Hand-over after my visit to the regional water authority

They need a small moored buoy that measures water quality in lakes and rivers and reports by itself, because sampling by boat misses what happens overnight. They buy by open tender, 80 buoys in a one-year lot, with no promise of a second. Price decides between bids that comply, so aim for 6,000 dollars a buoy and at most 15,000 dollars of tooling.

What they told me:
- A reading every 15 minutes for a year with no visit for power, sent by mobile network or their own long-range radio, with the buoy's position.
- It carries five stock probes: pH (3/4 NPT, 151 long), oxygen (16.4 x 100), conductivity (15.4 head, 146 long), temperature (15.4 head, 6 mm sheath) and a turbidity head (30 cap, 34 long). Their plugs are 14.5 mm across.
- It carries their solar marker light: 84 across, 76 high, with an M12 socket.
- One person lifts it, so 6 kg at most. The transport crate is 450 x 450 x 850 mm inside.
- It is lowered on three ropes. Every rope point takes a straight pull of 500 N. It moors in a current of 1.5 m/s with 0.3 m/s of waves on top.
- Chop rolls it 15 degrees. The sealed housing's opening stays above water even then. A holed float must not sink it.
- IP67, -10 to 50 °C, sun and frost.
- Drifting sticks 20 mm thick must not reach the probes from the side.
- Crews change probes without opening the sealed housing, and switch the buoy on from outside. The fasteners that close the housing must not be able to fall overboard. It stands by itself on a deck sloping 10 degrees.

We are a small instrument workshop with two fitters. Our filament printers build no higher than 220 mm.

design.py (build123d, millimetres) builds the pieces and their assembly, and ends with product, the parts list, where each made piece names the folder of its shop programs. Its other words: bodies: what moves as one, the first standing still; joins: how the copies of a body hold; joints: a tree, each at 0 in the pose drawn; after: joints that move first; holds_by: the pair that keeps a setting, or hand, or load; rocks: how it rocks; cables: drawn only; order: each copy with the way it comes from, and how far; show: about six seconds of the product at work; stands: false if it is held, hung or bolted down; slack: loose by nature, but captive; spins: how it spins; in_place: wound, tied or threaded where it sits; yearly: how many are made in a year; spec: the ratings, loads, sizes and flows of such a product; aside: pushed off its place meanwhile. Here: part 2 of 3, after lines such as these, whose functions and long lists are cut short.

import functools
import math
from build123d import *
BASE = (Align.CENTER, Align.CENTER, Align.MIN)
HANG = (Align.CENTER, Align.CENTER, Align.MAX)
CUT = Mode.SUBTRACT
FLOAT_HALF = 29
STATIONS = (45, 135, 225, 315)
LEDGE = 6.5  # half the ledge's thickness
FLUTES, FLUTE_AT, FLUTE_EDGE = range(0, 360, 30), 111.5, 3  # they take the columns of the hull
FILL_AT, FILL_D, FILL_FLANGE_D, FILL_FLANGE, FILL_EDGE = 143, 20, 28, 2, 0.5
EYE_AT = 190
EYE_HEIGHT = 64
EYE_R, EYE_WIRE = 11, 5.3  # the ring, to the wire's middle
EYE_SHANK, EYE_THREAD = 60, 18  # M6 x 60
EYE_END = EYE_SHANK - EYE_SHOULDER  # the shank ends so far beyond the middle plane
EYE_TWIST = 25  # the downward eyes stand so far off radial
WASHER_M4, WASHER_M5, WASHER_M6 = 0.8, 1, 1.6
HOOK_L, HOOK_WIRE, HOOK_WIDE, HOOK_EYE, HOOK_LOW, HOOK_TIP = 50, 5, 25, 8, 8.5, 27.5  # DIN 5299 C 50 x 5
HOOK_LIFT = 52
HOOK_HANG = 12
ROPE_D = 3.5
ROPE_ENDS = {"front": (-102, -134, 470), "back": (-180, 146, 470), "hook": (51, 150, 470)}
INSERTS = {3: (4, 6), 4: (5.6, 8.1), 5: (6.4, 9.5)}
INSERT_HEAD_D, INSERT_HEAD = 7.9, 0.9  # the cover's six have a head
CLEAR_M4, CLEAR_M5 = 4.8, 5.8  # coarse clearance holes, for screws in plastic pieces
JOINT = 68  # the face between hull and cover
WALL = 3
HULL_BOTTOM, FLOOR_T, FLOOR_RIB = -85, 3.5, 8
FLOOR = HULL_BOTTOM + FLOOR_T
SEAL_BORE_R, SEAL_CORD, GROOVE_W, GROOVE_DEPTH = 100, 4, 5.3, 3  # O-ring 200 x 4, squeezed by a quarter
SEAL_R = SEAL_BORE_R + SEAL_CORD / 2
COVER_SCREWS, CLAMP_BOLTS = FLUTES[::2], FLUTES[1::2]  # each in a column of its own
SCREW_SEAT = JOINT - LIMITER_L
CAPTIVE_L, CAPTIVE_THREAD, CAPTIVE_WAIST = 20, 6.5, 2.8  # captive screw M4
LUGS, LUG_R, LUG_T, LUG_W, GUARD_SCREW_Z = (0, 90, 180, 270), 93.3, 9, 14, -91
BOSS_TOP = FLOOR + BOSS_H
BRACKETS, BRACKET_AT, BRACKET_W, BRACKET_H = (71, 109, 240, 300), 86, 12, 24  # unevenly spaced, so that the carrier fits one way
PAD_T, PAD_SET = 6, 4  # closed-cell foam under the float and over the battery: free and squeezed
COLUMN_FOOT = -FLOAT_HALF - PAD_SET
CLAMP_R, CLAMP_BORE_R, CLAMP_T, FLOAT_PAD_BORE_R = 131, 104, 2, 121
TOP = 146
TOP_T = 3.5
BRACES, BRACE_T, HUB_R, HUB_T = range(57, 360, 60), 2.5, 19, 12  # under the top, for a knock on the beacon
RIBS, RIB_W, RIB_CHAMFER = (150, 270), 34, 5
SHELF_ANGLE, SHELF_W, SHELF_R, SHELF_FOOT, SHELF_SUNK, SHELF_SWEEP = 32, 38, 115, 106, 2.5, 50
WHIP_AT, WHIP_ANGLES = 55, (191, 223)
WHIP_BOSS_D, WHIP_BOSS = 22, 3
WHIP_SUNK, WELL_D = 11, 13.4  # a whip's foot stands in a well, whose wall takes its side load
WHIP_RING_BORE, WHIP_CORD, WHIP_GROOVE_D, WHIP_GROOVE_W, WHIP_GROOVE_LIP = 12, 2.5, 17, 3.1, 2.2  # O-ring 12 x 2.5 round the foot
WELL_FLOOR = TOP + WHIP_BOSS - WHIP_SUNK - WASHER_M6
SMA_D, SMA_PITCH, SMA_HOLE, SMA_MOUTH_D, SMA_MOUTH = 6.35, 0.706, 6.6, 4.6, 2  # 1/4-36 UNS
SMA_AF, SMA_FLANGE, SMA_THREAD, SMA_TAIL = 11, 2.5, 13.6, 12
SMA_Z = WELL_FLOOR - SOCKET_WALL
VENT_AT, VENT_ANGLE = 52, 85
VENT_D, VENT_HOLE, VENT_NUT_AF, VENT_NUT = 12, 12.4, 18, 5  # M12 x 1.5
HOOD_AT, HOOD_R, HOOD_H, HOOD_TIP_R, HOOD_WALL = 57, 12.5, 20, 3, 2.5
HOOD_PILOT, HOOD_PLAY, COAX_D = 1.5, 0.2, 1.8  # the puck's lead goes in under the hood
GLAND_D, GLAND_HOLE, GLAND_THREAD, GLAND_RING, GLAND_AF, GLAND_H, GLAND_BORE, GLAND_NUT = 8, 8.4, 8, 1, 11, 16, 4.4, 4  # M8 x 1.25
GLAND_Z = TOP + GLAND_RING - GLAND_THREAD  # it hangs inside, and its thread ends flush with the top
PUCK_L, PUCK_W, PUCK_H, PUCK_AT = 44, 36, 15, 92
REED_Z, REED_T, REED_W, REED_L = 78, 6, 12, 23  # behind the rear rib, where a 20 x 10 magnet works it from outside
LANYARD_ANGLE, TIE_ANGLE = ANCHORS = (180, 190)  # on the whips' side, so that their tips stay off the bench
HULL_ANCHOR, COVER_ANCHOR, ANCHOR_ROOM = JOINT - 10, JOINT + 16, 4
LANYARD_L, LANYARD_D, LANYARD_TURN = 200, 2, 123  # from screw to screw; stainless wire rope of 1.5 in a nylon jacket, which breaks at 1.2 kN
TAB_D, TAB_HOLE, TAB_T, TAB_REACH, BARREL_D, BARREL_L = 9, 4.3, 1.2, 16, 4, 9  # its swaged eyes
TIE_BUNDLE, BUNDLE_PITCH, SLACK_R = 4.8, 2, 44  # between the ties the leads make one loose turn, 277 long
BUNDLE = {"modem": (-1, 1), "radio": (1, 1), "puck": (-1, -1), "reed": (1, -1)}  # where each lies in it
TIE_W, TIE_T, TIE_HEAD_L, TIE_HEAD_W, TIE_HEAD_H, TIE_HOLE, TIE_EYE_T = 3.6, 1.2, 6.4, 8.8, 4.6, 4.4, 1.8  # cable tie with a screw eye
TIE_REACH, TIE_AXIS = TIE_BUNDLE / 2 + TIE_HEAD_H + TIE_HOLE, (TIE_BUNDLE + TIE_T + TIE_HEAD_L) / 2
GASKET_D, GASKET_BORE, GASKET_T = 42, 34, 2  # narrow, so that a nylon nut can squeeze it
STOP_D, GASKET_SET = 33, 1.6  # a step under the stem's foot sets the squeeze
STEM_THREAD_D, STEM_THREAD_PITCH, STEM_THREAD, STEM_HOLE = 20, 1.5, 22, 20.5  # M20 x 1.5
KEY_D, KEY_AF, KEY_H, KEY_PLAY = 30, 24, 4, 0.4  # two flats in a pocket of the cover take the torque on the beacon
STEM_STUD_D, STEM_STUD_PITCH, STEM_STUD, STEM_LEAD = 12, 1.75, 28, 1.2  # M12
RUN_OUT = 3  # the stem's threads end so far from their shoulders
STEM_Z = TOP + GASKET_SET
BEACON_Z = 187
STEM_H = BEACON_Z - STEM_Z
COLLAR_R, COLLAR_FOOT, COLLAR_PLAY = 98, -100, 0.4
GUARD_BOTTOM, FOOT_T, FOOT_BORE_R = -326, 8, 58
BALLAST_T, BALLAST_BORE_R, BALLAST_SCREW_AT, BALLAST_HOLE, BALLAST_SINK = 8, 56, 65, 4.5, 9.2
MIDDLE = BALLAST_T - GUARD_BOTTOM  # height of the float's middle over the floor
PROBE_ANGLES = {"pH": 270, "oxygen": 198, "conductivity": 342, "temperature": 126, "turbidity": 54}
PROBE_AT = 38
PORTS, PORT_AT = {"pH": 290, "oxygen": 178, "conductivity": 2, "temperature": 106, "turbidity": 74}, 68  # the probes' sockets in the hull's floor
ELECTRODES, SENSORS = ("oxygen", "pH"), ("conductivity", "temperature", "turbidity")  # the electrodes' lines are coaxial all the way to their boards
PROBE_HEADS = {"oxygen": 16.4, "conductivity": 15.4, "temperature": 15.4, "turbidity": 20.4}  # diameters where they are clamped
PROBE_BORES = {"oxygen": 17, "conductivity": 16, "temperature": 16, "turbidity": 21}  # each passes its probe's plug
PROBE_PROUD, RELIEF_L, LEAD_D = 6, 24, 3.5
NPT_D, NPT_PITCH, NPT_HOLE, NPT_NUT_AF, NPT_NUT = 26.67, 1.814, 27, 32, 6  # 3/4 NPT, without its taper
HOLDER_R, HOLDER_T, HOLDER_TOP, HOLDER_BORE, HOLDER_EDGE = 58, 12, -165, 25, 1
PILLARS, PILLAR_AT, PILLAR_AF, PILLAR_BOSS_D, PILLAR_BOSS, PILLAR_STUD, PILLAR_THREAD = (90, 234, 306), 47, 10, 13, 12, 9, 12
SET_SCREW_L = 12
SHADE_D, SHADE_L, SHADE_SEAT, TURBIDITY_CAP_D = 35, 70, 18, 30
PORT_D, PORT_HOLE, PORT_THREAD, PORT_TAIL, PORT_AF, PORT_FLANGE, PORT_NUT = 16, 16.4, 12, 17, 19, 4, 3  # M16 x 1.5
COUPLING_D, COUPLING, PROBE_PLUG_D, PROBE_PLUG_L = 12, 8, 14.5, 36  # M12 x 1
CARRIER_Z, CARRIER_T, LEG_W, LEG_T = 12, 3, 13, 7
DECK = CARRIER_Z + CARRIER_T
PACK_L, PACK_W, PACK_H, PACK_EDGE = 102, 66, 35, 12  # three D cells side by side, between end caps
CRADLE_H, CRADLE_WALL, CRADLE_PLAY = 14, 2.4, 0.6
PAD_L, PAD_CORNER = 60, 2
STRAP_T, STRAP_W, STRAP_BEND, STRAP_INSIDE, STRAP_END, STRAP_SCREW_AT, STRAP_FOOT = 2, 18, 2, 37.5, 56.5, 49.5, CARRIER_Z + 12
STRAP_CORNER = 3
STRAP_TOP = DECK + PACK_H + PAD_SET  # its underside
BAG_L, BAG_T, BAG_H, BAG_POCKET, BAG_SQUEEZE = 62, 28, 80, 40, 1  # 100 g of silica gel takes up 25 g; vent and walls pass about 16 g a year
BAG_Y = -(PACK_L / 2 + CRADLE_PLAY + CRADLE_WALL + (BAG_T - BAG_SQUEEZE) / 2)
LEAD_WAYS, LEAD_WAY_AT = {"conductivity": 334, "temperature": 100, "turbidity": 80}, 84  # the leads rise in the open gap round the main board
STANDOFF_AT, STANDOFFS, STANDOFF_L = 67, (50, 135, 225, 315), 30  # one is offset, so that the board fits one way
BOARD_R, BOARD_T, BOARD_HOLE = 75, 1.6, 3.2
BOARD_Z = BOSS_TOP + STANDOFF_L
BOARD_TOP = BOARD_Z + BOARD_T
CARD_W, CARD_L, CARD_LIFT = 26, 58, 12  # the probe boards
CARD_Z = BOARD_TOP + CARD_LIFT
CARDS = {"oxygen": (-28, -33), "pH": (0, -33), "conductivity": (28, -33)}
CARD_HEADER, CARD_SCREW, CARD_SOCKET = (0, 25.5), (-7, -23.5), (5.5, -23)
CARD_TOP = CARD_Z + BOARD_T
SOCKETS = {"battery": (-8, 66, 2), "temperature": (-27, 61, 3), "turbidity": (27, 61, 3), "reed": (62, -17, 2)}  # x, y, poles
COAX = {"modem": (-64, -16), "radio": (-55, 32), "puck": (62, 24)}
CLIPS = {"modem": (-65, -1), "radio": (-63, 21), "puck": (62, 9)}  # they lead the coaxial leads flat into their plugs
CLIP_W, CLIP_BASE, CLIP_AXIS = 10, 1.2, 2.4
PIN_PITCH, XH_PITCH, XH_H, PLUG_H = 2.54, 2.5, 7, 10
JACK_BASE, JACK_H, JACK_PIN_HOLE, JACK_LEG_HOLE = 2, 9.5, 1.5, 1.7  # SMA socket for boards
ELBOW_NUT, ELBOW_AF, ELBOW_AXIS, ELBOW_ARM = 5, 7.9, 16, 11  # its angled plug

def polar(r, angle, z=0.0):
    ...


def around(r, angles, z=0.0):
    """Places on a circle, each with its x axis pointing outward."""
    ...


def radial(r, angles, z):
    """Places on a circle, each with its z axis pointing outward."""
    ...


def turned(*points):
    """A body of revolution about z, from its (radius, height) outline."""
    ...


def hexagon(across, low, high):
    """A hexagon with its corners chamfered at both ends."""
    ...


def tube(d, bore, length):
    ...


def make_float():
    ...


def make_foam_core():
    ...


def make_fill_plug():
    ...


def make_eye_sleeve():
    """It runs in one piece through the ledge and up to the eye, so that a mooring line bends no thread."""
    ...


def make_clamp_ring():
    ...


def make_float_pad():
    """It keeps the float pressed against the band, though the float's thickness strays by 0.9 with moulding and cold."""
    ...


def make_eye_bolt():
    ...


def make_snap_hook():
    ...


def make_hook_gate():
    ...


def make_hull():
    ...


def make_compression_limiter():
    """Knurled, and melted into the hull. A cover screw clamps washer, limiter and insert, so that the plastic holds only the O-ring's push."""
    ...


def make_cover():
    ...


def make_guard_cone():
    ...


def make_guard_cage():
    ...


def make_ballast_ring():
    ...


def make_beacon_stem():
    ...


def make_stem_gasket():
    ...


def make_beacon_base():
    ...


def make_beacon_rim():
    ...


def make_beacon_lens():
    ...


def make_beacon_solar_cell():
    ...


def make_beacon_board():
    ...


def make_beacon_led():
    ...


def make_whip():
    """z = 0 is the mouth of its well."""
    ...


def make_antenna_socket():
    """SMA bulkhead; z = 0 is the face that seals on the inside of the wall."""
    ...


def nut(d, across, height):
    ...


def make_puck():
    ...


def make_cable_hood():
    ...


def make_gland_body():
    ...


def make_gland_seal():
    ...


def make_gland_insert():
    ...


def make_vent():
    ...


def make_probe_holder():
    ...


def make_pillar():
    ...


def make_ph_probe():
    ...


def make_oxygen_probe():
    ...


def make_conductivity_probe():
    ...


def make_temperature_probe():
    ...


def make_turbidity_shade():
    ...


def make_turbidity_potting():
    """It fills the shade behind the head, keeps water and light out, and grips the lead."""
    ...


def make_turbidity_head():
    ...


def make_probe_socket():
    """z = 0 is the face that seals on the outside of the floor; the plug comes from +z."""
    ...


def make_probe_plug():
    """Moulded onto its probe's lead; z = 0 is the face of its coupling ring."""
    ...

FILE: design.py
# Battery and electronics


def make_battery_pack():
    with BuildPart() as pack:
        Box(PACK_L, PACK_W, PACK_H, align=BASE)
        fillet(pack.edges().filter_by(Axis.Y), PACK_EDGE)
    return pack.part


def make_battery_pad():
    with BuildPart() as pad:
        with BuildSketch():
            RectangleRounded(PAD_L, STRAP_W, PAD_CORNER)
        extrude(amount=PAD_T)
    return pad.part


def make_battery_strap():
    """z = 0 is the underside of its top."""
    foot, leg, t = STRAP_FOOT - STRAP_TOP, STRAP_INSIDE, STRAP_T
    with BuildPart() as strap:
        with BuildSketch(Plane.XZ) as section:
            Polygon((0, 0), (leg, 0), (leg, foot), (STRAP_END, foot), (STRAP_END, foot + t), (leg + t, foot + t), (leg + t, t), (0, t), align=None)
            fillet([section.vertices().sort_by_distance(p)[0] for p in ((leg, 0, 0), (leg + t, foot + t, 0))], STRAP_BEND)
            fillet([section.vertices().sort_by_distance(p)[0] for p in ((leg + t, t, 0), (leg, foot, 0))], STRAP_BEND + t)
            mirror(about=Plane.YZ)
        extrude(amount=STRAP_W / 2, both=True)
        fillet([e for e in strap.edges().filter_by(Axis.Z) if abs(e.center().X) > STRAP_END - 1], STRAP_CORNER)
        with Locations(*around(STRAP_SCREW_AT, (0, 180))):
            Hole(CLEAR_M4 / 2, depth=PACK_H)
    return strap.part


def make_carrier():
    """A bridge along y over the boards; the plugs of the battery and of the cover's leads stay in reach beside it."""
    room = (PACK_W + 2 * CRADLE_PLAY, PACK_L + 2 * CRADLE_PLAY)
    pocket = (BAG_L + 1, BAG_T - BAG_SQUEEZE)
    with BuildPart() as carrier:
        # legs to the brackets, and ears for the strap
        with BuildSketch():
            for x, y, _ in (polar(BRACKET_AT, a) for a in BRACKETS):
                root = (x, PACK_L / 2) if y > 0 else (math.copysign(BAG_L / 2 - LEG_W / 2, x), y + LEG_W)
                SlotCenterPoint(((x + root[0]) / 2, (y + root[1]) / 2), (x, y), LEG_W)
        extrude(amount=LEG_T)
        with BuildSketch():
            RectangleRounded(2 * STRAP_END, STRAP_W, STRAP_CORNER)
        extrude(amount=STRAP_FOOT - CARRIER_Z)
        # the battery's cradle, and the pocket whose walls squeeze the desiccant bag
        for y, (width, length), high in ((0, room, CRADLE_H), (BAG_Y, pocket, BAG_POCKET)):
            with BuildSketch():
                with Locations((0, y)):
                    RectangleRounded(width + 2 * CRADLE_WALL, length + 2 * CRADLE_WALL, CRADLE_WALL + 1)
            extrude(amount=CARRIER_T + high)
            with Locations((0, y, CARRIER_T)):
                Box(width, length, BAG_H, align=BASE, mode=CUT)
        with Locations((0, BAG_Y - BAG_T / 2, CARRIER_T + CRADLE_H)):
            Box(BAG_L / 2, BAG_T / 2, BAG_H, align=BASE, mode=CUT)  # lets the air at the bag
        with Locations(*around(BRACKET_AT, BRACKETS)):
            Cylinder(CLEAR_M4 / 2, LEG_T, align=BASE, mode=CUT)
        with Locations(*around(STRAP_SCREW_AT, (0, 180))):
            Cylinder(INSERTS[4][0] / 2, STRAP_FOOT - CARRIER_Z, align=BASE, mode=CUT)
    return carrier.part


def make_desiccant_bag():
    with BuildPart() as bag:
        Box(BAG_L, BAG_T, BAG_H, align=BASE)
        fillet(bag.edges().filter_by(Axis.X), 8)
    return bag.part


def board_holes():
    return [polar(STANDOFF_AT, a)[:2] for a in STANDOFFS] + [(x + CARD_SCREW[0], y + CARD_SCREW[1]) for x, y in CARDS.values()]


def make_main_board():
    with BuildPart() as board:
        with BuildSketch():
            Circle(BOARD_R)
            with Locations(*board_holes()):
                Circle(BOARD_HOLE / 2, mode=CUT)
        extrude(amount=BOARD_T)
    return board.part


def bare_card():
    with BuildPart() as board:
        with BuildSketch():
            Rectangle(CARD_W, CARD_L)
            with Locations(CARD_SCREW):
                Circle(BOARD_HOLE / 2, mode=CUT)
        extrude(amount=BOARD_T)
    return board.part


def make_probe_board():
    with BuildPart() as board:
        add(bare_card())
        with Locations(CARD_SOCKET):
            Hole(JACK_PIN_HOLE / 2)
            with GridLocations(2 * PIN_PITCH, 2 * PIN_PITCH, 2, 2):
                Hole(JACK_LEG_HOLE / 2)
    return board.part


def make_conductivity_board():
    with BuildPart() as board:
        add(bare_card())
    return board.part


def make_coaxial_socket():
    with BuildPart() as socket:
        Box(SMA_D, SMA_D, JACK_BASE, align=BASE)
        Cylinder(SMA_D / 2, JACK_H, align=BASE)
        with Locations((0, 0, JACK_H)):
            Hole(SMA_MOUTH_D / 2, depth=SMA_MOUTH)
    return socket.part


def make_coaxial_plug():
    """Angled; its lead leaves toward -y."""
    with BuildPart() as plug:
        add(hexagon(ELBOW_AF, ELBOW_NUT, ELBOW_AXIS - 4))
        with Locations((0, 0, ELBOW_NUT)):
            Cylinder(SMA_D / 2, ELBOW_AXIS - ELBOW_NUT + SMA_D / 2, align=BASE)
        Cylinder(SMA_D / 2, JACK_H + 1, align=BASE, mode=CUT)
        with Locations((0, 0, JACK_H - SMA_MOUTH)):
            Cylinder(SMA_MOUTH_D / 2 - 0.05, 2 * SMA_MOUTH, align=BASE)  # the screen's sleeve, which seats in the socket's mouth
        with Locations(Location((0, 0, ELBOW_AXIS), (90, 0, 0))):
            Cylinder(LEAD_D / 2 + 0.5, ELBOW_ARM, align=BASE)
    return plug.part


def xh_socket(poles):
    """JST XH, upright, with two key slots."""
    span = (poles - 1) * XH_PITCH
    with BuildPart() as socket:
        Box(span + 4.9, 5.75, XH_H, align=BASE)
        with Locations((0, 0, 2)):
            Box(span + 3.3, 4.2, XH_H, align=BASE, mode=CUT)
            with Locations((-span / 2, 2.5), (span / 2, 2.5)):
                Box(1.2, 2, XH_H, align=BASE, mode=CUT)
    return socket.part


def xh_plug(poles):
    span = (poles - 1) * XH_PITCH
    with BuildPart() as plug:
        with Locations((0, 0, 2)):
            Box(span + 3.2, 4.1, PLUG_H - 2, align=BASE)
            with Locations((-span / 2, 2.2), (span / 2, 2.2)):
                Box(1, 1.2, XH_H - 2, align=BASE)
        with Locations((0, 0, PLUG_H)):
            Box(span + 4.8, 4.1, 1, align=HANG)
    return plug.part


def make_board_socket():
    with BuildPart() as socket:
        Box(4 * PIN_PITCH, PIN_PITCH, 8.5, align=BASE)
        with Locations((0, 0, 2)):
            with GridLocations(PIN_PITCH, 0, 4, 1):
                Box(1, 1, 8.5, align=BASE, mode=CUT)
    return socket.part


def make_board_header():
    with BuildPart() as header:
        Box(4 * PIN_PITCH, PIN_PITCH, 2.5, align=HANG)
        with GridLocations(PIN_PITCH, 0, 4, 1):
            Box(0.64, 0.64, 8.5, align=HANG)
    return header.part


def make_reed_switch():
    with BuildPart() as case:
        Box(REED_T, REED_W, REED_L, align=(Align.MAX, Align.CENTER, Align.MIN))
        chamfer(case.edges().filter_by(Axis.Z).group_by(Axis.X)[0], 1)
    return case.part


def make_cable_clip():
    """The lead runs along x."""
    with BuildPart() as clip:
        Box(CLIP_W, CLIP_W, CLIP_BASE, align=BASE)
        Box(0.6 * CLIP_W, COAX_D + 2, CLIP_AXIS + 2, align=BASE)
        with Locations((0, 0, CLIP_AXIS)):
            Cylinder(COAX_D / 2, CLIP_W, rotation=(0, 90, 0), mode=CUT)
            Box(CLIP_W, COAX_D * 2 / 3, CLIP_W, align=BASE, mode=CUT)
    return clip.part


def make_cable_tie():
    """The leads run along y through the origin."""
    r = TIE_BUNDLE / 2
    with BuildPart() as tie:
        with Locations((-r - TIE_T / 2, 0, -r - TIE_HEAD_H / 2)):
            Box(TIE_HEAD_L, TIE_HEAD_W, TIE_HEAD_H)
            fillet(tie.edges().filter_by(Axis.Z), TIE_HEAD_L / 5)
            fillet(tie.faces().sort_by(Axis.Z)[0].edges(), TIE_T / 3)
            Box(TIE_T * 2, TIE_W + 0.6, TIE_HEAD_H, mode=Mode.SUBTRACT)  # the slot for the tail
            Box(TIE_T, TIE_W, TIE_HEAD_H)  # the tail, cut flush
        with BuildSketch(Plane.XZ):  # the strap leaves the head sideways and comes back down into it
            Circle(r + TIE_T)
            with Locations((-(r + TIE_T) / 2, -(r + TIE_T) / 2)):
                Rectangle(r + TIE_T, r + TIE_T)
            Circle(r, mode=Mode.SUBTRACT)
            with Locations((-r / 2, -r / 2)):
                Rectangle(r, r, mode=Mode.SUBTRACT)
        extrude(amount=TIE_W / 2, both=True)
        if TIE_HOLE:  # the screw eye below the head, its back flush with the head's side, so that the tail runs along the wall
            with BuildSketch(Plane((-r - TIE_T / 2 - TIE_HEAD_L / 2, 0, -r - TIE_HEAD_H - TIE_HOLE), (0, 1, 0), (1, 0, 0))):
                Circle(TIE_HOLE)
                with Locations((0, TIE_HOLE / 2 + 0.5)):
                    Rectangle(1.4 * TIE_HOLE, TIE_HOLE + 1)
                Circle(TIE_HOLE / 2, mode=Mode.SUBTRACT)
            extrude(amount=TIE_EYE_T)
    return tie.part


def make_lanyard_eye():
    """The origin is its seat; the rope leaves along +x."""
    with BuildPart() as eye:
        with BuildSketch():
            Circle(TAB_D / 2)
            Rectangle(TAB_REACH - BARREL_L + 1, BARREL_D + 1, align=(Align.MIN, Align.CENTER))
            Circle(TAB_HOLE / 2, mode=CUT)
        extrude(amount=TAB_T)
        with Locations(Location((TAB_REACH, 0, TAB_T + LANYARD_D / 2), (0, 90, 0))):
            Cylinder(BARREL_D / 2, BARREL_L, align=HANG)
            Cylinder(LANYARD_D / 2, BARREL_L - 2, align=HANG, mode=CUT)
    return eye.part


def o_ring(bore, cord):
    with BuildPart() as ring:
        Torus((bore + cord) / 2, cord / 2)
    return ring.part


# Standard fasteners


def screw(d, length, head, key, key_at, key_depth):
    """A socket screw: its head's outline, from the shank outward and up."""
    with BuildPart() as body:
        add(turned((0, -length), (0.38 * d, -length), (d / 2, 0.12 * d - length), *head, (0, key_at)))
        with BuildSketch(Plane.XY.offset(key_at)):
            RegularPolygon(key / 2, 6, major_radius=False)
        extrude(amount=-key_depth, mode=CUT)
    return body.part


def cap_screw(d, length):
    r, key = {3: (2.75, 2.5), 4: (3.5, 3), 5: (4.25, 4)}[d]
    return screw(d, length, [(d / 2, 0), (r, 0), (r, 0.9 * d), (r - 0.1 * d, d)], key, d, 0.55 * d)


def make_cover_screw():
    """A cap screw M4 whose shank is turned down behind its thread."""
    with BuildPart() as body:
        add(cap_screw(4, CAPTIVE_L))
        add(tube(5, CAPTIVE_WAIST, CAPTIVE_L - CAPTIVE_THREAD), rotation=(180, 0, 0), mode=CUT)
    return body.part


def button_screw(length):
    return screw(4, length, [(2, 0), (3.8, 0), (3.8, 0.3), (3.4, 0.9), (2.6, 1.7), (1.6, 2.2)], 2.5, 2.2, 1.3)


def countersunk_screw(length):
    return screw(4, length, [(2, -2.48), (4.48, 0)], 2.5, 0, 1.8)


def set_screw(length):
    return screw(5, length, [(2.5, 0)], 2.5, 0, 3.9)


def insert(d):
    """At the size of its hole; the knurl, 0.7 larger, is melted into the wall."""
    hole, length = INSERTS[d]
    return turned((d / 2, 0), (hole / 2, 0), (hole / 2, -length), (d / 2, -length))


def make_cover_insert():
    with BuildPart() as body:
        add(insert(4))
        add(tube(INSERT_HEAD_D, 4, INSERT_HEAD), rotation=(180, 0, 0))
    return body.part


def make_dome_nut():
    with BuildPart() as body:
        add(hexagon(10, 0, 4.8))
        with BuildSketch(Plane.XZ):
            with BuildLine():
                Polyline((0, 12), (0, 4), (4.75, 4), (4.75, 7.25))
                RadiusArc((4.75, 7.25), (0, 12), -4.75)
            make_face()
        revolve(axis=Axis.Z)
        Cylinder(3, 7.2, align=BASE, mode=CUT)
    return body.part


def standoff(length):
    with BuildPart() as body:
        add(hexagon(5.5, 0, length))
        Cylinder(1.5, 6, align=HANG)
        with Locations((0, 0, length)):
            Cylinder(1.5, 7, align=HANG, mode=CUT)
    return body.part


# Places

FLIP = Rot(180, 0, 0)
AFLOAT = Pos(0, 0, MIDDLE)
HOOKED_EYE, FRONT_EYE = UP_EYES = STATIONS[::2]
DOWN_EYES = STATIONS[1::2]
HOOK_RADIUS = (HOOK_EYE + HOOK_WIRE) / 2
HOOK_BEARING = (HOOK_RADIUS - (HOOK_WIDE - HOOK_WIRE) / 2, 0, HOOK_L - 2 * HOOK_WIRE - EYE_WIRE / 2 - 0.2)  # the middle of the eye's wire, which lies in the wide end
REAR_PIVOT = AFLOAT * around(EYE_AT, [HOOKED_EYE], EYE_HEIGHT + EYE_R)[0]
REAR_HOOK = REAR_PIVOT * Rot(90 + HOOK_LIFT, 0, 0) * Rot(0, 0, -90) * Pos(*(-v for v in HOOK_BEARING))
FRONT_PIVOT = AFLOAT * around(EYE_AT - 4, [FRONT_EYE], EYE_HEIGHT - 4)[0]
FRONT_HOOK = FRONT_PIVOT * Rot(0, 180 + HOOK_HANG, 0) * Rot(0, 0, 90) * Pos(0, 0, HOOK_WIRE / 2)
REED = AFLOAT * around(math.sqrt((SEAL_R - WALL / 2) ** 2 - (REED_W / 2) ** 2), RIBS[:1], REED_Z)[0]


def at(r, angles, z):
    return [AFLOAT * place for place in around(r, angles, z)]


def out(r, angles, z):
    return [AFLOAT * place for place in radial(r, angles, z)]


def level(z, x=0, y=0):
    return AFLOAT * Pos(x, y, z)


def on_cards(spot, z, names=CARDS):
    return [level(z, CARDS[name][0] + spot[0], CARDS[name][1] + spot[1]) for name in names]


def anchors(*angles):
    """The brackets' faces in the hull, then those in the cover, each with its z axis toward the screw's head."""
    return at(BRACKET_AT, angles, HULL_ANCHOR) + [place * FLIP for place in at(BRACKET_AT, angles, COVER_ANCHOR)]


LANYARD_EYES = [place * Rot(0, 0, turn) for place, turn in zip(anchors(LANYARD_ANGLE), (-LANYARD_TURN, LANYARD_TURN))]  # both point the same way, in from the wall


def ports(names):
    """Under the floor, each with its z axis pointing down."""
    return [place * FLIP for place in at(PORT_AT, [PORTS[name] for name in names], HULL_BOTTOM)]


def probe_r(name):
    """A set screw pushes its probe to the far side of the bore."""
    return PROBE_AT - (PROBE_BORES[name] - PROBE_HEADS[name]) / 2 if name in PROBE_HEADS else PROBE_AT


def in_holder(name):
    return at(probe_r(name), [PROBE_ANGLES[name]], HOLDER_TOP)[0]


def clip_at(name):
    """On the main board, with its x axis toward the lead's socket."""
    (x, y), (u, v) = CLIPS[name], COAX[name]
    return level(BOARD_TOP, x, y) * Rot(0, 0, math.degrees(math.atan2(v - y, u - x)))


def sockets(poles):
    return [level(BOARD_TOP, x, y) for x, y, n in SOCKETS.values() if n == poles] + (on_cards(CARD_SOCKET, CARD_TOP, ["conductivity"]) if poles == 2 else [])


if __name__ == "__main__":
    eye_bolt, sleeve, dome_nut = make_eye_bolt(), make_eye_sleeve(), make_dome_nut()
    washer_m4, washer_m5, washer_m6, wide_washer = tube(9, 4.3, WASHER_M4), tube(10, 5.3, WASHER_M5), tube(12, 6.4, WASHER_M6), tube(18, 6.4, WASHER_M6)
    insert_m3, insert_m4, insert_m5, cover_insert, limiter = insert(3), insert(4), insert(5), make_cover_insert(), make_compression_limiter()
    lanyard_eye, cable_tie = make_lanyard_eye(), make_cable_tie()
    cover_screw, clamp_bolt, holder_screw, board_screw = make_cover_screw(), cap_screw(5, 12), cap_screw(5, 20), cap_screw(3, 6)
    carrier_screw, short_screw, ballast_screw, probe_screw = cap_screw(4, 14), button_screw(12), countersunk_screw(16), set_screw(SET_SCREW_L)
    hook, gate, whip, sma, sma_nut, whip_ring = make_snap_hook(), make_hook_gate(), make_whip(), make_antenna_socket(), nut(SMA_D, 7.9, 1.8), o_ring(WHIP_RING_BORE, WHIP_CORD)
    probe_socket, probe_plug, port_nut = make_probe_socket(), make_probe_plug(), nut(PORT_D, PORT_AF, PORT_NUT)
    pillar, board_standoff, card_standoff = make_pillar(), standoff(STANDOFF_L), nut(3, 5.5, CARD_LIFT)
    card, header, board_socket, cable_clip = make_probe_board(), make_board_header(), make_board_socket(), make_cable_clip()
    socket_2, plug_2, socket_3, plug_3, jack, elbow = xh_socket(2), xh_plug(2), xh_socket(3), xh_plug(3), make_coaxial_socket(), make_coaxial_plug()
    gland = at(HOOD_AT, [SHELF_ANGLE], GLAND_Z)[0] * FLIP
    eyes = at(EYE_AT, UP_EYES, 0) + [place * Rot(0, 0, EYE_TWIST) * FLIP for place in at(EYE_AT, DOWN_EYES, 0)]
    beacon = level(BEACON_Z)
    assembly = Compound(children=[
        AFLOAT * make_hull(),  # Hull-1
        AFLOAT * make_cover(),  # Cover-1
        AFLOAT * make_guard_cone(),  # Guard cone-1
        AFLOAT * make_guard_cage(),  # Guard cage-1
        AFLOAT * make_float(),  # Float-1
        AFLOAT * make_foam_core(),  # Foam core-1
        level(-FLOAT_HALF, FILL_AT) * make_fill_plug(),  # Fill plug-1
        *[place * sleeve for place in eyes],  # Eye sleeve
        *[place * eye_bolt for place in eyes],  # Eye bolt
        *[place * FLIP * Pos(0, 0, LEDGE + WASHER_M6) * dome_nut for place in eyes],  # Dome nut
        *[place * FLIP * Pos(0, 0, LEDGE) * wide_washer for place in eyes],  # Wide washer
        *[place * hook for place in (REAR_HOOK, FRONT_HOOK)],  # Snap hook
        *[place * gate for place in (REAR_HOOK, FRONT_HOOK)],  # Hook gate
        level(COLUMN_FOOT - CLAMP_T) * make_clamp_ring(),  # Clamp ring-1
        level(COLUMN_FOOT) * make_float_pad(),  # Float pad-1
        *[place * FLIP * clamp_bolt for place in at(FLUTE_AT, CLAMP_BOLTS, COLUMN_FOOT - CLAMP_T)],  # Clamp bolt
        *[place * FLIP * insert_m5 for place in at(FLUTE_AT, CLAMP_BOLTS, COLUMN_FOOT) + at(PILLAR_AT, PILLARS, HULL_BOTTOM - PILLAR_BOSS)],  # Insert M5
        *[place * FLIP * cover_insert for place in at(FLUTE_AT, COVER_SCREWS, JOINT)],  # Cover insert
        *[place * FLIP * insert_m4 for place in at(BALLAST_SCREW_AT, STATIONS, GUARD_BOTTOM)],  # Insert M4
        *[place * insert_m4 for place in at(STRAP_SCREW_AT, (0, 180), STRAP_FOOT) + at(BRACKET_AT, BRACKETS, CARRIER_Z) + out(LUG_R, LUGS, GUARD_SCREW_Z)],  # Insert M4
        *[place * insert_m4 for place in anchors(*ANCHORS)],  # Insert M4
        *[place * insert_m3 for place in at(STANDOFF_AT, STANDOFFS, BOSS_TOP)],  # Insert M3
        level(JOINT - GROOVE_DEPTH / 2) * o_ring(2 * SEAL_BORE_R, SEAL_CORD),  # Main O-ring-1
        *[place * FLIP * washer_m4 for place in at(FLUTE_AT, COVER_SCREWS, SCREW_SEAT)],  # Cover washer
        *[place * FLIP * cover_screw for place in at(FLUTE_AT, COVER_SCREWS, SCREW_SEAT - WASHER_M4)],  # Cover screw
        *[place * limiter for place in at(FLUTE_AT, COVER_SCREWS, JOINT)],  # Compression limiter
        *[place * washer_m4 for place in out(COLLAR_R, LUGS, GUARD_SCREW_Z)],  # Guard washer
        *[place * short_screw for place in out(COLLAR_R + WASHER_M4, LUGS, GUARD_SCREW_Z) + at(STRAP_SCREW_AT, (0, 180), STRAP_FOOT + STRAP_T)],  # Button screw
        *[place * Pos(0, 0, grip) * short_screw for angle, grip in zip(ANCHORS, (TAB_T, TIE_EYE_T)) for place in anchors(angle)],  # Button screw
        *[place * lanyard_eye for place in LANYARD_EYES],  # Lanyard eye
        *[place * Location((-TIE_REACH, 0, TIE_AXIS), (0, -90, 0)) * cable_tie for place in anchors(TIE_ANGLE)],  # Cable tie
        level(GUARD_BOTTOM - BALLAST_T) * make_ballast_ring(),  # Ballast ring-1
        *[place * FLIP * ballast_screw for place in at(BALLAST_SCREW_AT, STATIONS, GUARD_BOTTOM - BALLAST_T + 0.12)],  # Ballast screw
        level(STEM_Z) * make_beacon_stem(),  # Beacon stem-1
        level(STEM_Z - (GASKET_T + GASKET_SET) / 2) * make_stem_gasket(),  # Stem gasket-1
        level(TOP - HUB_T) * FLIP * nut(STEM_THREAD_D, 26, 6),  # Stem nut-1
        beacon * make_beacon_base(),  # Beacon base-1
        beacon * make_beacon_rim(),  # Beacon rim-1
        beacon * make_beacon_lens(),  # Beacon lens-1
        beacon * make_beacon_solar_cell(),  # Beacon solar cell-1
        beacon * make_beacon_board(),  # Beacon driver-1
        beacon * make_beacon_led(),  # Beacon LED lamp-1
        *[place * sma for place in at(WHIP_AT, WHIP_ANGLES, SMA_Z)],  # Antenna socket
        *[place * washer_m6 for place in at(WHIP_AT, WHIP_ANGLES, WELL_FLOOR)],  # Socket washer
        *[place * sma_nut for place in at(WHIP_AT, WHIP_ANGLES, WELL_FLOOR + WASHER_M6)],  # Socket nut
        *[place * whip_ring for place in at(WHIP_AT, WHIP_ANGLES, TOP + WHIP_BOSS - WHIP_GROOVE_LIP - WHIP_GROOVE_W / 2)],  # Whip O-ring
        *[place * whip for place in at(WHIP_AT, WHIP_ANGLES, TOP + WHIP_BOSS)],  # Whip antenna
        at(PUCK_AT, [SHELF_ANGLE], TOP)[0] * make_puck(),  # Positioning antenna-1
        at(HOOD_AT, [SHELF_ANGLE], TOP)[0] * make_cable_hood(),  # Cable hood-1
        gland * make_gland_body(),  # Cable gland-1
        gland * make_gland_seal(),  # Gland seal-1
        gland * make_gland_insert(),  # Gland insert-1
        at(HOOD_AT, [SHELF_ANGLE], TOP - GLAND_NUT)[0] * nut(GLAND_D, GLAND_AF, GLAND_NUT),  # Gland nut-1
        at(VENT_AT, [VENT_ANGLE], TOP)[0] * make_vent(),  # Membrane vent-1
        REED * make_reed_switch(),  # Reed switch-1
        at(VENT_AT, [VENT_ANGLE], TOP - TOP_T)[0] * FLIP * nut(VENT_D, VENT_NUT_AF, VENT_NUT),  # Locknut-1
        *[place * probe_socket for place in ports(ELECTRODES)],  # Electrode socket
        *[place * probe_socket for place in ports(SENSORS)],  # Sensor socket
        *[place * Pos(0, 0, PORT_FLANGE) * probe_plug for place in ports(ELECTRODES)],  # Electrode plug
        *[place * Pos(0, 0, PORT_FLANGE) * probe_plug for place in ports(SENSORS)],  # Sensor plug
        *[place * port_nut for place in at(PORT_AT, PORTS.values(), FLOOR)],  # Panel nut
        *[place * pillar for place in at(PILLAR_AT, PILLARS, HOLDER_TOP)],  # Pillar
        level(HOLDER_TOP) * make_probe_holder(),  # Probe holder-1
        *[place * FLIP * washer_m5 for place in at(PILLAR_AT, PILLARS, HOLDER_TOP - HOLDER_T)],  # Holder washer
        *[place * FLIP * holder_screw for place in at(PILLAR_AT, PILLARS, HOLDER_TOP - HOLDER_T - WASHER_M5)],  # Holder screw

        *[out(probe_r(name) + head / 2 + SET_SCREW_L, [PROBE_ANGLES[name]], HOLDER_TOP - HOLDER_T / 2)[0] * probe_screw for name, head in PROBE_HEADS.items()],  # Set screw
        in_holder("pH") * make_ph_probe(),  # pH probe-1
        in_holder("pH") * nut(NPT_D, NPT_NUT_AF, NPT_NUT),  # Probe nut-1
        in_holder("oxygen") * make_oxygen_probe(),  # Oxygen probe-1
        in_holder("conductivity") * make_conductivity_probe(),  # Conductivity probe-1
        in_holder("temperature") * make_temperature_probe(),  # Temperature probe-1
        in_holder("turbidity") * make_turbidity_shade(),  # Turbidity shade-1
        in_holder("turbidity") * Pos(0, 0, -HOLDER_T - SHADE_SEAT) * make_turbidity_head(),  # Turbidity sensor-1
        in_holder("turbidity") * make_turbidity_potting(),  # Turbidity potting-1
        level(DECK) * Rot(0, 0, 90) * make_battery_pack(),  # Battery pack-1
        level(STRAP_TOP - PAD_T) * make_battery_pad(),  # Battery pad-1
        level(STRAP_TOP) * make_battery_strap(),  # Battery strap-1
        level(CARRIER_Z) * make_carrier(),  # Carrier-1
        *[place * carrier_screw for place in at(BRACKET_AT, BRACKETS, CARRIER_Z + LEG_T)],  # Carrier screw
        level(DECK, 0, BAG_Y) * make_desiccant_bag(),  # Desiccant bag-1
        *[place * board_standoff for place in at(STANDOFF_AT, STANDOFFS, BOSS_TOP)],  # Standoff
        level(BOARD_Z) * make_main_board(),  # Main board-1
        *[place * card for place in on_cards((0, 0), CARD_Z, ELECTRODES)],  # Probe board
        level(CARD_Z, *CARDS["conductivity"]) * make_conductivity_board(),  # Conductivity board-1
        *[place * jack for place in on_cards(CARD_SOCKET, CARD_TOP, ELECTRODES)],  # Coaxial socket
        *[place * elbow for place in on_cards(CARD_SOCKET, CARD_TOP, ELECTRODES)],  # Coaxial plug
        *[place * card_standoff for place in on_cards(CARD_SCREW, BOARD_TOP)],  # Probe board standoff
        *[place * board_screw for place in at(STANDOFF_AT, STANDOFFS, BOARD_TOP) + on_cards(CARD_SCREW, CARD_TOP)],  # Board screw
        *[place * FLIP * board_screw for place in on_cards(CARD_SCREW, BOARD_Z)],  # Board screw
        *[place * board_socket for place in on_cards(CARD_HEADER, BOARD_TOP)],  # Board socket
        *[place * header for place in on_cards(CARD_HEADER, CARD_Z)],  # Board header
        *[clip_at(name) * cable_clip for name in COAX],  # Cable clip
        *[place * socket_2 for place in sockets(2)],  # Two pole socket
        *[place * plug_2 for place in sockets(2)],  # Two pole plug
        *[place * socket_3 for place in sockets(3)],  # Three pole socket
        *[place * plug_3 for place in sockets(3)],  # Three pole plug
    ])


UP, DOWN = [0, 0, 1], [0, 0, -1]


def copies(name, *numbers):
    return [f"{name}-{n}" for n in numbers]


def span(name, first, last):
    return copies(name, *range(first, last + 1))


def put(names, way, travel):
    return {"put": names if isinstance(names, list) else [names], "from": list(way), "travel": travel}


def point(place, x=0, y=0, z=0):
    return [round(v, 3) for v in (place * Pos(x, y, z)).position]


def heading(place, x=0, y=0, z=0):
    return [round(b - a, 3) for a, b in zip(point(place), point(place, x, y, z))]


def stop(spot, way, body="buoy"):
    return [body, point(level(spot[2], spot[0], spot[1])), list(way)]


def made(folder, material, finish, **more):
    return {"folder": folder, "material": material, "finish": finish, **more}


def bought(name, material, finish, grams, **more):
    return {"bought": name, "material": material, "finish": finish, "grams": grams, **more}


def stainless(name):
    return {"bought": name, "material": "stainless steel 316", "finish": "stainless steel"}


def thread(male, d, pitch, start, end):
    return {"male": male, "d": d, "pitch": pitch, "from": [0, 0, start], "to": [0, 0, end]}


def probe_lead(name):
    """From the probe, over a bight that lets its plug be drawn, into that plug."""
    angle, port, start, end = PROBE_ANGLES[name], PORTS[name], HOLDER_TOP + PROBE_PROUD + RELIEF_L, HULL_BOTTOM - PORT_FLANGE - PROBE_PLUG_L
    turn = (port - angle + 180) % 360 - 180
    source = [stop(polar(probe_r(name), angle, HOLDER_TOP - HOLDER_T - SHADE_SEAT), UP)] if name == "turbidity" else []
    return {"d": LEAD_D, "finish": "black rubber", "through": [
        *source, stop(polar(probe_r(name), angle, start), UP), stop(polar(probe_r(name), angle, end), UP), stop(polar((PROBE_AT + PORT_AT) / 2, angle, end + 15), polar(1, angle)),
        stop(polar(PORT_AT, angle, end), DOWN), stop(polar(PORT_AT, angle + turn / 2, end - 12), polar(1, angle + turn / 2 + math.copysign(90, turn))), stop(polar(PORT_AT, port, end), UP)]}


def pigtail(name):
    """From a socket in the floor, under the main board and up past its edge into a plug."""
    if name in CARDS:
        x, y, z = CARDS[name][0] + CARD_SOCKET[0], CARDS[name][1] + CARD_SOCKET[1], CARD_TOP
    else:
        x, y, z = *SOCKETS[name][:2], BOARD_TOP
    if name in ELECTRODES:
        way = 270 + math.degrees(math.asin(x / LEAD_WAY_AT))
        last = [stop((x, y - ELBOW_ARM, z + ELBOW_AXIS), (0, 1, 0))]
    else:
        way, z = LEAD_WAYS[name], z + PLUG_H
        u, v, _ = polar(LEAD_WAY_AT, way)
        last = [stop((u, v, z), UP), stop(((u + x) / 2, (v + y) / 2, z + math.dist((u, v), (x, y)) / 2), Vector(x - u, y - v, 0).normalized()), stop((x, y, z), DOWN)]
    turn = (way - PORTS[name] + 180) % 360 - 180
    count = int(abs(turn) / 25)
    along = [stop(polar(LEAD_WAY_AT - 4, a, BOARD_Z - 11), polar(1, a + math.copysign(90, turn))) for a in (PORTS[name] + turn * (k + 1) / (count + 1) for k in range(count))]
    return {"d": LEAD_D, "finish": "grey plastic", "through": [stop(polar(PORT_AT, PORTS[name], HULL_BOTTOM + PORT_TAIL), UP), *along, stop(polar(LEAD_WAY_AT, way, BOARD_TOP + 4), UP), *last]}


def battery_lead(side, finish):
    """Down between the carrier's legs."""
    (x, y, _), high = SOCKETS["battery"], DECK + PACK_H / 2
    x += side * XH_PITCH / 2
    return {"d": 1.8, "finish": finish, "through": [stop((x, PACK_L / 2, high), (0, 1, 0)), stop((x, y, high - 15), DOWN), stop((x, y, BOARD_TOP + PLUG_H), DOWN)]}


def slack(name):
    """A lead's way in the bundle: down to the cover's tie, round a loose turn above the battery to the hull's tie, and down from there."""
    middle, high, low = at(BRACKET_AT - TIE_REACH - SLACK_R, [TIE_ANGLE], 0)[0], COVER_ANCHOR - TIE_AXIS, HULL_ANCHOR + TIE_AXIS
    way = [(-30, high + 18, 90), *[(a, high + (low - high) * a / 360, 0) for a in range(0, 361, 45)], (385, low - 18, 90)]
    x, z = (side * BUNDLE_PITCH / 2 for side in BUNDLE[name])
    return [["buoy", point(place, x, 0, z), heading(place, y=-1)] for a, height, dive in way for place in [middle * Rot(0, 0, -a) * Pos(SLACK_R, 0, height) * Rot(dive, 0, 0)]]


def under_carrier(y):
    """Across to the sockets on the far side, out of the battery's way."""
    return [stop((x, y, CARRIER_Z - 10), (1, 0, 0)) for x in (-STRAP_SCREW_AT, STRAP_INSIDE)]


def lanyard():
    """Folded in two while the cover is shut."""
    (low, high), axis = LANYARD_EYES, TAB_T + LANYARD_D / 2
    bend = (COVER_ANCHOR - HULL_ANCHOR) / 2 - axis
    leg = (LANYARD_L - math.pi * bend) / 2
    return {"d": LANYARD_D, "finish": "stainless steel", "through": [
        *[["buoy", point(low, x, 0, axis), heading(low, x=1)] for x in (TAB_REACH - BARREL_L + 2, leg)], ["buoy", point(low, leg + bend, 0, axis + bend), UP],
        *[["buoy", point(high, x, 0, axis), heading(high, x=-1)] for x in (leg, TAB_REACH - BARREL_L + 2)]]}


def coax(name, start, across=()):
    """Down from the cover, and through its clip to the socket."""
    clip = clip_at(name)
    entry = point(clip, -CLIP_W - 6, 0, CLIP_AXIS + 14)
    held = [["buoy", entry, DOWN], *[["buoy", point(clip, x, 0, CLIP_AXIS), heading(clip, x=1)] for x in (-CLIP_W / 2, CLIP_W / 2)]]
    return {"d": COAX_D, "finish": "brown plastic", "through": [*start, *slack(name), *across, *held, stop((*COAX[name], BOARD_TOP + 1.5), heading(clip, x=1))]}


def whip_coax(name, angle):
    return coax(name, [stop(polar(WHIP_AT, angle, SMA_Z - SMA_TAIL), DOWN)])


def eye_load(number, newtons, way):
    angle = (UP_EYES + DOWN_EYES)[number - 1]
    return {"on": f"Eye bolt-{number}", "newtons": newtons, "way": list(way), "at": point(at(EYE_AT, [angle], EYE_HEIGHT if angle in UP_EYES else -EYE_HEIGHT)[0])}


def rope(body, place, way, end):
    knot = [[body, point(place, *p), heading(place, *d)] for p, d in way]
    top = stop(ROPE_ENDS[end], UP)
    knot[-1][2] = top[2] = list((Vector(top[1]) - Vector(knot[-1][1])).normalized())
    return {"d": ROPE_D, "finish": "#f0452d cord", "through": [*knot, top]}


def hitches(start, end, turns):
    """A rope's tail, wound round its standing part on the z axis."""
    rise = (end - start) / (360 * turns)
    return [(polar(ROPE_D, a - 90, start + a * rise), polar(1, a, math.degrees(rise) / ROPE_D)) for a in range(0, 360 * turns + 1, 90)]


FRONT_KNOT = [((19, -19, 62), (-1, 1, -1)), *hitches(42, 14, 3), ((0, -6, 3), (0, -0.2, -1)), ((0, 0, -5), (0, 1, 0)), ((0, 6, 3), (0, -0.2, 1)), ((0, 0, 14), UP), ((0, 0, 44), UP)]
BACK_KNOT = [((16, -5, 22), (-1, 0, -1)), ((5, -6, 5), (-1, 0, -1)), ((4, 0, 0), (0, 1, 0)), ((9, 7, 8), (0.5, 0, 1)), ((16, 5, 64), UP)]
HOOK_KNOT = [*hitches(-22, -12, 2), ((0, -5, -3), UP), ((0, 0, 2.5), (0, 1, 0)), ((0, 5, -3), DOWN), ((0, 0, -12), DOWN), ((0, 0, -24), UP)]
BEACON = "solar beacon 84 x 76 with LED flasher, dusk switch and its own 3.2 V 0.6 Ah cell, IP68"
GLAND = "cable gland M8 x 1.25, cable 1.5 to 3.5 mm, nylon, IP68"
JACK = "SMA board socket with angled screw-on plug, PTFE insulator, 1e12 ohm"
PORT_THREADS = [thread(True, PORT_D, 1.5, 0, -PORT_THREAD), thread(False, COUPLING_D, 1, PORT_FLANGE, PORT_FLANGE - COUPLING - 1)]
PLUG_THREADS = [thread(True, COUPLING_D, 1, 0, -COUPLING)]
CARD_NAMES = ("Probe board-1", "Probe board-2", "Conductivity board-1")
HOOK = "snap hook DIN 5299 C 50 x 5, stainless A4, 100 kg"
XH_2, XH_3 = "JST XH 2-pole socket with keyed plug, 3 A", "JST XH 3-pole socket with keyed plug, 3 A"
WHITE, WHITE_PAINT = "#f4f4f6 plastic", "#f4f4f6 paint"
INWARD = polar(-1, SHELF_ANGLE)
INTO_THE_GATE = [b - a for a, b in zip(point(at(EYE_AT, [FRONT_EYE], EYE_HEIGHT)[0]), point(FRONT_HOOK, z=3))]

product = {
    "name": "Autonomous water monitoring buoy",
    "yearly": 80,
    "pieces": {
        "Hull": made("hull", "PA12", WHITE_PAINT),
        "Cover": made("cover", "PA12", WHITE_PAINT),
        "Guard cone": made("guard_cone", "PETG", WHITE),
        "Guard cage": made("guard_cage", "PETG", WHITE),
        "Float": made("float", "HDPE", "#ff4219 plastic"),
        "Fill plug": made("fill_plug", "HDPE", "#ff4219 plastic"),
        "Eye sleeve": made("eye_sleeve", "stainless steel 316", "stainless steel"),
        "Compression limiter": made("compression_limiter", "stainless steel 316", "stainless steel"),
        "Float pad": made("float_pad", "foam", "black foam"),  # closed-cell EPDM
        "Clamp ring": made("clamp_ring", "stainless steel 316", "stainless steel"),
        "Ballast ring": made("ballast_ring", "stainless steel 316", "stainless steel"),
        "Beacon stem": made("beacon_stem", "acetal (POM)", "black plastic", threads=[thread(True, STEM_THREAD_D, STEM_THREAD_PITCH, -GASKET_SET - KEY_H - RUN_OUT, -STEM_THREAD), thread(True, STEM_STUD_D, STEM_STUD_PITCH, STEM_H + RUN_OUT, STEM_H + STEM_STUD)]),
        "Stem gasket": made("stem_gasket", "rubber EPDM", "black rubber"),
        "Cable hood": made("cable_hood", "ASA", WHITE),
        "Pillar": made("pillar", "stainless steel 316", "stainless steel"),
        "Probe holder": made("probe_holder", "acetal (POM)", "black plastic"),
        "Turbidity shade": made("turbidity_shade", "ASA", "black plastic"),
        "Battery strap": made("battery_strap", "aluminium 5052-H32", "aluminium"),
        "Battery pad": made("battery_pad", "foam", "black foam"),
        "Carrier": made("carrier", "ASA", "grey plastic"),
        "Main board": made("main_board", "FR4", "green"),
        "Probe board": made("probe_board", "FR4", "green"),
        "Conductivity board": made("conductivity_board", "FR4", "green"),
        "Foam core": bought("two-part polyurethane resin, poured, which rises to a closed-cell foam of 40 kg/m3", "polyurethane resin", "#e8dca8 foam", 135),  # it is foamed in the float, and only the resin is bought
        "Eye bolt": bought("eye bolt M6 x 60 with collar, stainless A4-70, 100 kg", "stainless steel 316", "stainless steel", 27, threads=[thread(True, 6, 1, EYE_THREAD - EYE_END, -EYE_END)]),
        "Dome nut": stainless("DIN1587 M6 with thread lock"),  # 3 N m, which clamps the sleeve with 2.5 kN
        "Wide washer": bought("large washer ISO7093 M6, 18 x 1.6, stainless A4", "stainless steel 316", "stainless steel", 2.8),
        "Snap hook": bought(HOOK, "stainless steel 316", "stainless steel", 13.3),
        "Hook gate": bought(HOOK, "stainless steel 316", "stainless steel", 3.7),
        "Clamp bolt": stainless("ISO4762 M5x12 with nylon patch"),
        # The cover screws take 1.2 N m, crosswise: 1.5 kN, or 74 MPa between limiter and insert.
        "Cover screw": bought("captive socket cap screw M4 x 20, waisted shank, stainless A4, with nylon patch", "stainless steel 316", "stainless steel", 2.4, threads=[thread(True, 4, 0.7, CAPTIVE_THREAD - CAPTIVE_L, -CAPTIVE_L)]),
        "Cover insert": bought(f"knurled heat-set insert M4 x {INSERTS[4][1]} with a head of {INSERT_HEAD_D}, for a hole of {INSERTS[4][0]}, stainless 316", "stainless steel 316", "stainless steel", 1.1,
                               threads=[thread(False, 4, 0.7, 0, -INSERTS[4][1])]),
        "Cover washer": stainless("ISO7089 M4"),
        "Guard washer": stainless("ISO7089 M4"),
        "Button screw": stainless("ISO7380 M4x12 with nylon patch"),
        "Ballast screw": stainless("ISO10642 M4x16 with nylon patch"),
        "Holder screw": stainless("ISO4762 M5x20 with nylon patch"),
        "Holder washer": stainless("ISO7089 M5"),
        "Set screw": stainless(f"ISO4026 M5x{SET_SCREW_L}"),
        "Carrier screw": stainless("ISO4762 M4x14 with nylon patch"),
        "Board screw": stainless("ISO4762 M3x6"),
        "Insert M3": {"bought": f"INSERT M3x{INSERTS[3][1]}"},  # brass, since it stays dry
        **{f"Insert M{d}": bought(f"knurled heat-set insert M{d} x {INSERTS[d][1]} for a hole of {INSERTS[d][0]}, stainless 316", "stainless steel 316", "stainless steel", grams, threads=[thread(False, d, pitch, 0, -INSERTS[d][1])])
           for d, pitch, grams in ((4, 0.7, 0.9), (5, 0.8, 1.2))},
        "Main O-ring": {"bought": "ORING 200x4", "material": "rubber EPDM", "finish": "black rubber"},  # 50 Shore A: about 220 N on each cover screw
        "Whip O-ring": {"bought": "ORING 12x2.5", "material": "rubber EPDM", "finish": "black rubber"},
        "Socket washer": stainless("ISO7089 M6"),
        "Stem nut": bought("locknut M20 x 1.5, nylon", "PA6", "black plastic", 2.5, threads=[thread(False, STEM_THREAD_D, STEM_THREAD_PITCH, 0, 6)]),
        "Beacon base": bought(BEACON, "PC", "#b4b8c2 plastic", 110, threads=[thread(False, STEM_STUD_D, STEM_STUD_PITCH, RUN_OUT + 0.5, STEM_STUD + 2)]),
        "Beacon rim": bought(BEACON, "PC", "#3a3a44 plastic", 6),
        "Beacon lens": bought(BEACON, "PC", "clear", 46),
        "Beacon solar cell": bought(BEACON, "glass", "#161c34 plastic", 10),
        "Beacon driver": bought(BEACON, "FR4", "#4f9a68 plastic", 14),
        "Beacon LED lamp": bought(BEACON, "PC", "#8c8c92 plastic", 14),
        "Antenna socket": bought("SMA bulkhead socket 1/4-36 with O-ring, 50 ohm, IP67", "brass", "gold", 4, threads=[thread(True, SMA_D, SMA_PITCH, 0, SMA_THREAD)]),  # its O-ring lies in its flange
        "Socket nut": bought("thin panel nut 1/4-36, hexagon 7.9, 1.8 thick, brass", "brass", "gold", 0.4, threads=[thread(False, SMA_D, SMA_PITCH, 0, 1.8)]),
        "Whip antenna": bought("whip antenna 300 mm, 700 to 960 MHz, SMA plug, 50 ohm, IP67", "ASA", "black plastic", 35, threads=[thread(False, SMA_D, SMA_PITCH, 2.2 - WHIP_SUNK, 9 - WHIP_SUNK)]),
        "Positioning antenna": bought("active GNSS puck antenna 44 x 36 x 15, 3.3 V 10 mA, adhesive base, IP67", "ASA", "#1d1f28 plastic", 40),
        "Membrane vent": bought("membrane vent M12 x 1.5 with O-ring, nylon and PTFE, IP68", "PA6", "black plastic", 3, threads=[thread(True, VENT_D, 1.5, 0, -11)]),  # its O-ring lies under its head
        "Reed switch": bought("cased reed switch 23 x 12 x 6, normally open, 10 W, with two-core lead", "ABS", "black plastic", 3),
        "Cable gland": bought(GLAND, "PA6", "light grey plastic", 1.3, threads=[thread(True, GLAND_D, 1.25, GLAND_RING, GLAND_RING - GLAND_THREAD)]),
        "Gland seal": bought(GLAND, "rubber EPDM", "black rubber", 0.05),
        "Gland insert": bought(GLAND, "rubber EPDM", "black rubber", 0.15),
        "Gland nut": bought("locknut M8 x 1.25, nylon", "PA6", "light grey plastic", 0.3, threads=[thread(False, GLAND_D, 1.25, 0, GLAND_NUT)]),
        "Locknut": bought("locknut M12 x 1.5, nylon", "PA6", "light grey plastic", 1, threads=[thread(False, VENT_D, 1.5, 0, VENT_NUT)]),
        # The sockets' O-rings lie in their flanges
        "Electrode socket": bought("coaxial electrode panel socket with O-ring and potted lead, M12 coupling, plastic shell, PTFE insulator, 1e12 ohm, IP68", "PBT-GF30", "black plastic", 7, threads=PORT_THREADS),
        "Electrode plug": bought("coaxial electrode plug, M12 coupling, plastic shell, PTFE insulator, 1e12 ohm, IP68", "PBT-GF30", "black plastic", 9, threads=PLUG_THREADS),
        "Sensor socket": bought("circular connector M12 A, 3 pins, panel, front mount, with O-ring and potted lead, plastic shell, 4 A, IP68", "PBT-GF30", "black plastic", 7, threads=PORT_THREADS),
        "Sensor plug": bought("moulded circular cable plug M12 A, 3 pins, straight, plastic ring, 4 A, IP68", "PBT-GF30", "black plastic", 9, threads=PLUG_THREADS),
        "Panel nut": bought("thin locknut M16 x 1.5, nylon", "PA6", "black plastic", 0.5, threads=[thread(False, PORT_D, 1.5, 0, PORT_NUT)]),
        "pH probe": bought("industrial pH probe 0 to 14, 3/4 NPT, 151 long", "PPS-GF40", "black plastic", 200, threads=[thread(True, NPT_D, NPT_PITCH, PROBE_PROUD, -HOLDER_T)]),
        "Probe nut": bought("conduit locknut 3/4 NPT, nylon", "PA6", "black plastic", 3, threads=[thread(False, NPT_D, NPT_PITCH, 0, NPT_NUT)]),
        "Oxygen probe": bought("galvanic dissolved oxygen probe 0 to 100 mg/L, 16.4 x 100", "PVC", "black plastic", 44),
        "Conductivity probe": bought("conductivity probe K 1.0, 5 to 200,000 uS/cm, 12 x 146", "PVC", "black plastic", 30),
        "Temperature probe": bought("temperature probe DS18B20, 3.3 V, sheath 6 x 81", "stainless steel 316", "stainless steel", 20),
        "Turbidity sensor": bought("optical turbidity head 22 x 34, 0 to 6,000 mg/L, 3.3 V 30 mA", "PC", "clear", 24),
        "Turbidity potting": bought("two-part epoxy potting resin, black, poured", "epoxy resin", "black plastic", 9),
        "Battery pack": bought("primary lithium thionyl chloride battery pack, three ER34615M in series, 10.8 V 14 Ah 150 Wh, 2 A, with bypass diodes and fuse", "PVC", "#2a5fb8 plastic", 360),
        "Desiccant bag": bought("silica gel desiccant bag 100 g", "fabric", "white fabric", 103),
        "Standoff": bought("brass board standoff M3 x 30 with a 6 mm stud", "brass", "brass", 6.4, threads=[thread(True, 3, 0.5, 0, -6), thread(False, 3, 0.5, STANDOFF_L, STANDOFF_L - 7)]),
        "Probe board standoff": bought("brass board standoff M3 x 12, tapped through", "brass", "brass", 2, threads=[thread(False, 3, 0.5, 0, CARD_LIFT)]),
        "Cable clip": bought("self-adhesive cable clip 10 x 10, nylon, for leads of 1.6 to 2 mm", "PA6", "white plastic", 0.3),
        "Cable tie": bought(f"cable tie 3.6 x 150 with a screw eye M4, nylon, 180 N, closed on a bundle of {TIE_BUNDLE}", "PA6", "white plastic", 0.8),
        "Lanyard eye": bought("swaged eye M4 for a wire rope lanyard of 1.5, stainless A4, 80 kg", "stainless steel 316", "stainless steel", 1.3),
        "Board socket": bought("board-to-board socket strip, 4 contacts at 2.54, gold plated", "PBT-GF30", "black plastic", 0.4),
        "Board header": bought("board-to-board pin strip, 4 pins at 2.54, gold plated", "PBT-GF30", "black plastic", 0.3),
        "Coaxial socket": bought(JACK, "brass", "gold", 1.6, threads=[thread(True, SMA_D, SMA_PITCH, JACK_BASE + 1, JACK_H)]),
        "Coaxial plug": bought(JACK, "brass", "gold", 4.5, threads=[thread(False, SMA_D, SMA_PITCH, ELBOW_NUT, JACK_H + 1)]),
        "Two pole socket": bought(XH_2, "PA6", "white plastic", 0.3),
        "Two pole plug": bought(XH_2, "PA6", "white plastic", 0.3),
        "Three pole socket": bought(XH_3, "PA6", "white plastic", 0.4),
        "Three pole plug": bought(XH_3, "PA6", "white plastic", 0.4),
    },
    "bodies": {"buoy": ["Hull-1"], "rear hook": ["Snap hook-1"], "front hook": ["Snap hook-2"], "rear gate": ["Hook gate-1"], "front gate": ["Hook gate-2"]},
    "joins": [
        ["Fill plug-1", "Float-1", "weld"],  # hot-plate welded under its flange
        *[[name, "Hull-1", "press"] for name in span("Insert M5", 1, 9) + span("Insert M4", 7, 16) + span("Insert M3", 1, 4) + span("Compression limiter", 1, 6)],
        *[[name, "Cover-1", "press"] for name in span("Cover insert", 1, 6) + span("Insert M4", 17, 18)],
        *[[name, "Guard cage-1", "press"] for name in span("Insert M4", 1, 4)],
        *[[name, "Carrier-1", "press"] for name in span("Insert M4", 5, 6)],
        ["Guard cage-1", "Guard cone-1", "glue"],  # methacrylate
        ["Positioning antenna-1", "Cover-1", "glue"],  # its adhesive pad
        ["Cable hood-1", "Cover-1", "glue"],  # soft sealant, so that it can be pulled off its pilot
        ["Float pad-1", "Clamp ring-1", "glue"],  # its adhesive back
        ["Reed switch-1", "Cover-1", "glue"],
        ["Turbidity sensor-1", "Turbidity shade-1", "glue"],  # epoxy round its cap
        ["Turbidity potting-1", "Turbidity shade-1", "glue"],
        ["Battery pad-1", "Battery strap-1", "glue"],
        *[[name, "Main board-1", "glue"] for name in span("Cable clip", 1, 3)],  # their adhesive pads
        ["Desiccant bag-1", "Carrier-1", "clamp"],
        *[[f"Beacon {part}-1", f"Beacon {on}-1", "glue"] for part, on in (("rim", "base"), ("lens", "base"), ("driver", "base"), ("solar cell", "lens"))],  # the beacon is sold as one sealed unit
        ["Beacon LED lamp-1", "Beacon driver-1", "solder"],
        *[[name, "Main board-1", "solder"] for name in span("Board socket", 1, 3) + span("Two pole socket", 1, 2) + span("Three pole socket", 1, 2)],
        *[[f"Board header-{k}", name, "solder"] for k, name in enumerate(CARD_NAMES, 1)],
        *[[socket, name, "solder"] for socket, name in zip(("Coaxial socket-1", "Coaxial socket-2", "Two pole socket-3"), CARD_NAMES)],
    ],
    "joints": [
        # A hook rides free on its eye bolt, and turns every way
        {"name": "rear hook swing", "type": "hinge", "on": "buoy", "moves": "rear hook", "at": point(REAR_PIVOT), "axis": heading(REAR_PIVOT, x=1), "slack": True},
        {"name": "front hook swing", "type": "hinge", "on": "buoy", "moves": "front hook", "at": point(FRONT_PIVOT), "axis": heading(FRONT_PIVOT, y=1), "slack": True},
        # A gate is kept shut by the spring inside it, not by friction on its hook
        *[{"name": f"{side} gate", "type": "hinge", "on": f"{side} hook", "moves": f"{side} gate", "at": point(place, HOOK_RADIUS, 0, HOOK_LOW), "axis": heading(place, y=-1), "range": [0, 30],
           "holds_by": [f"Hook gate-{k}", f"Snap hook-{k}"], **first}
          for k, side, place, first in ((1, "rear", REAR_HOOK, {"after": {"rear hook swing": -HOOK_LIFT}}), (2, "front", FRONT_HOOK, {}))],
    ],
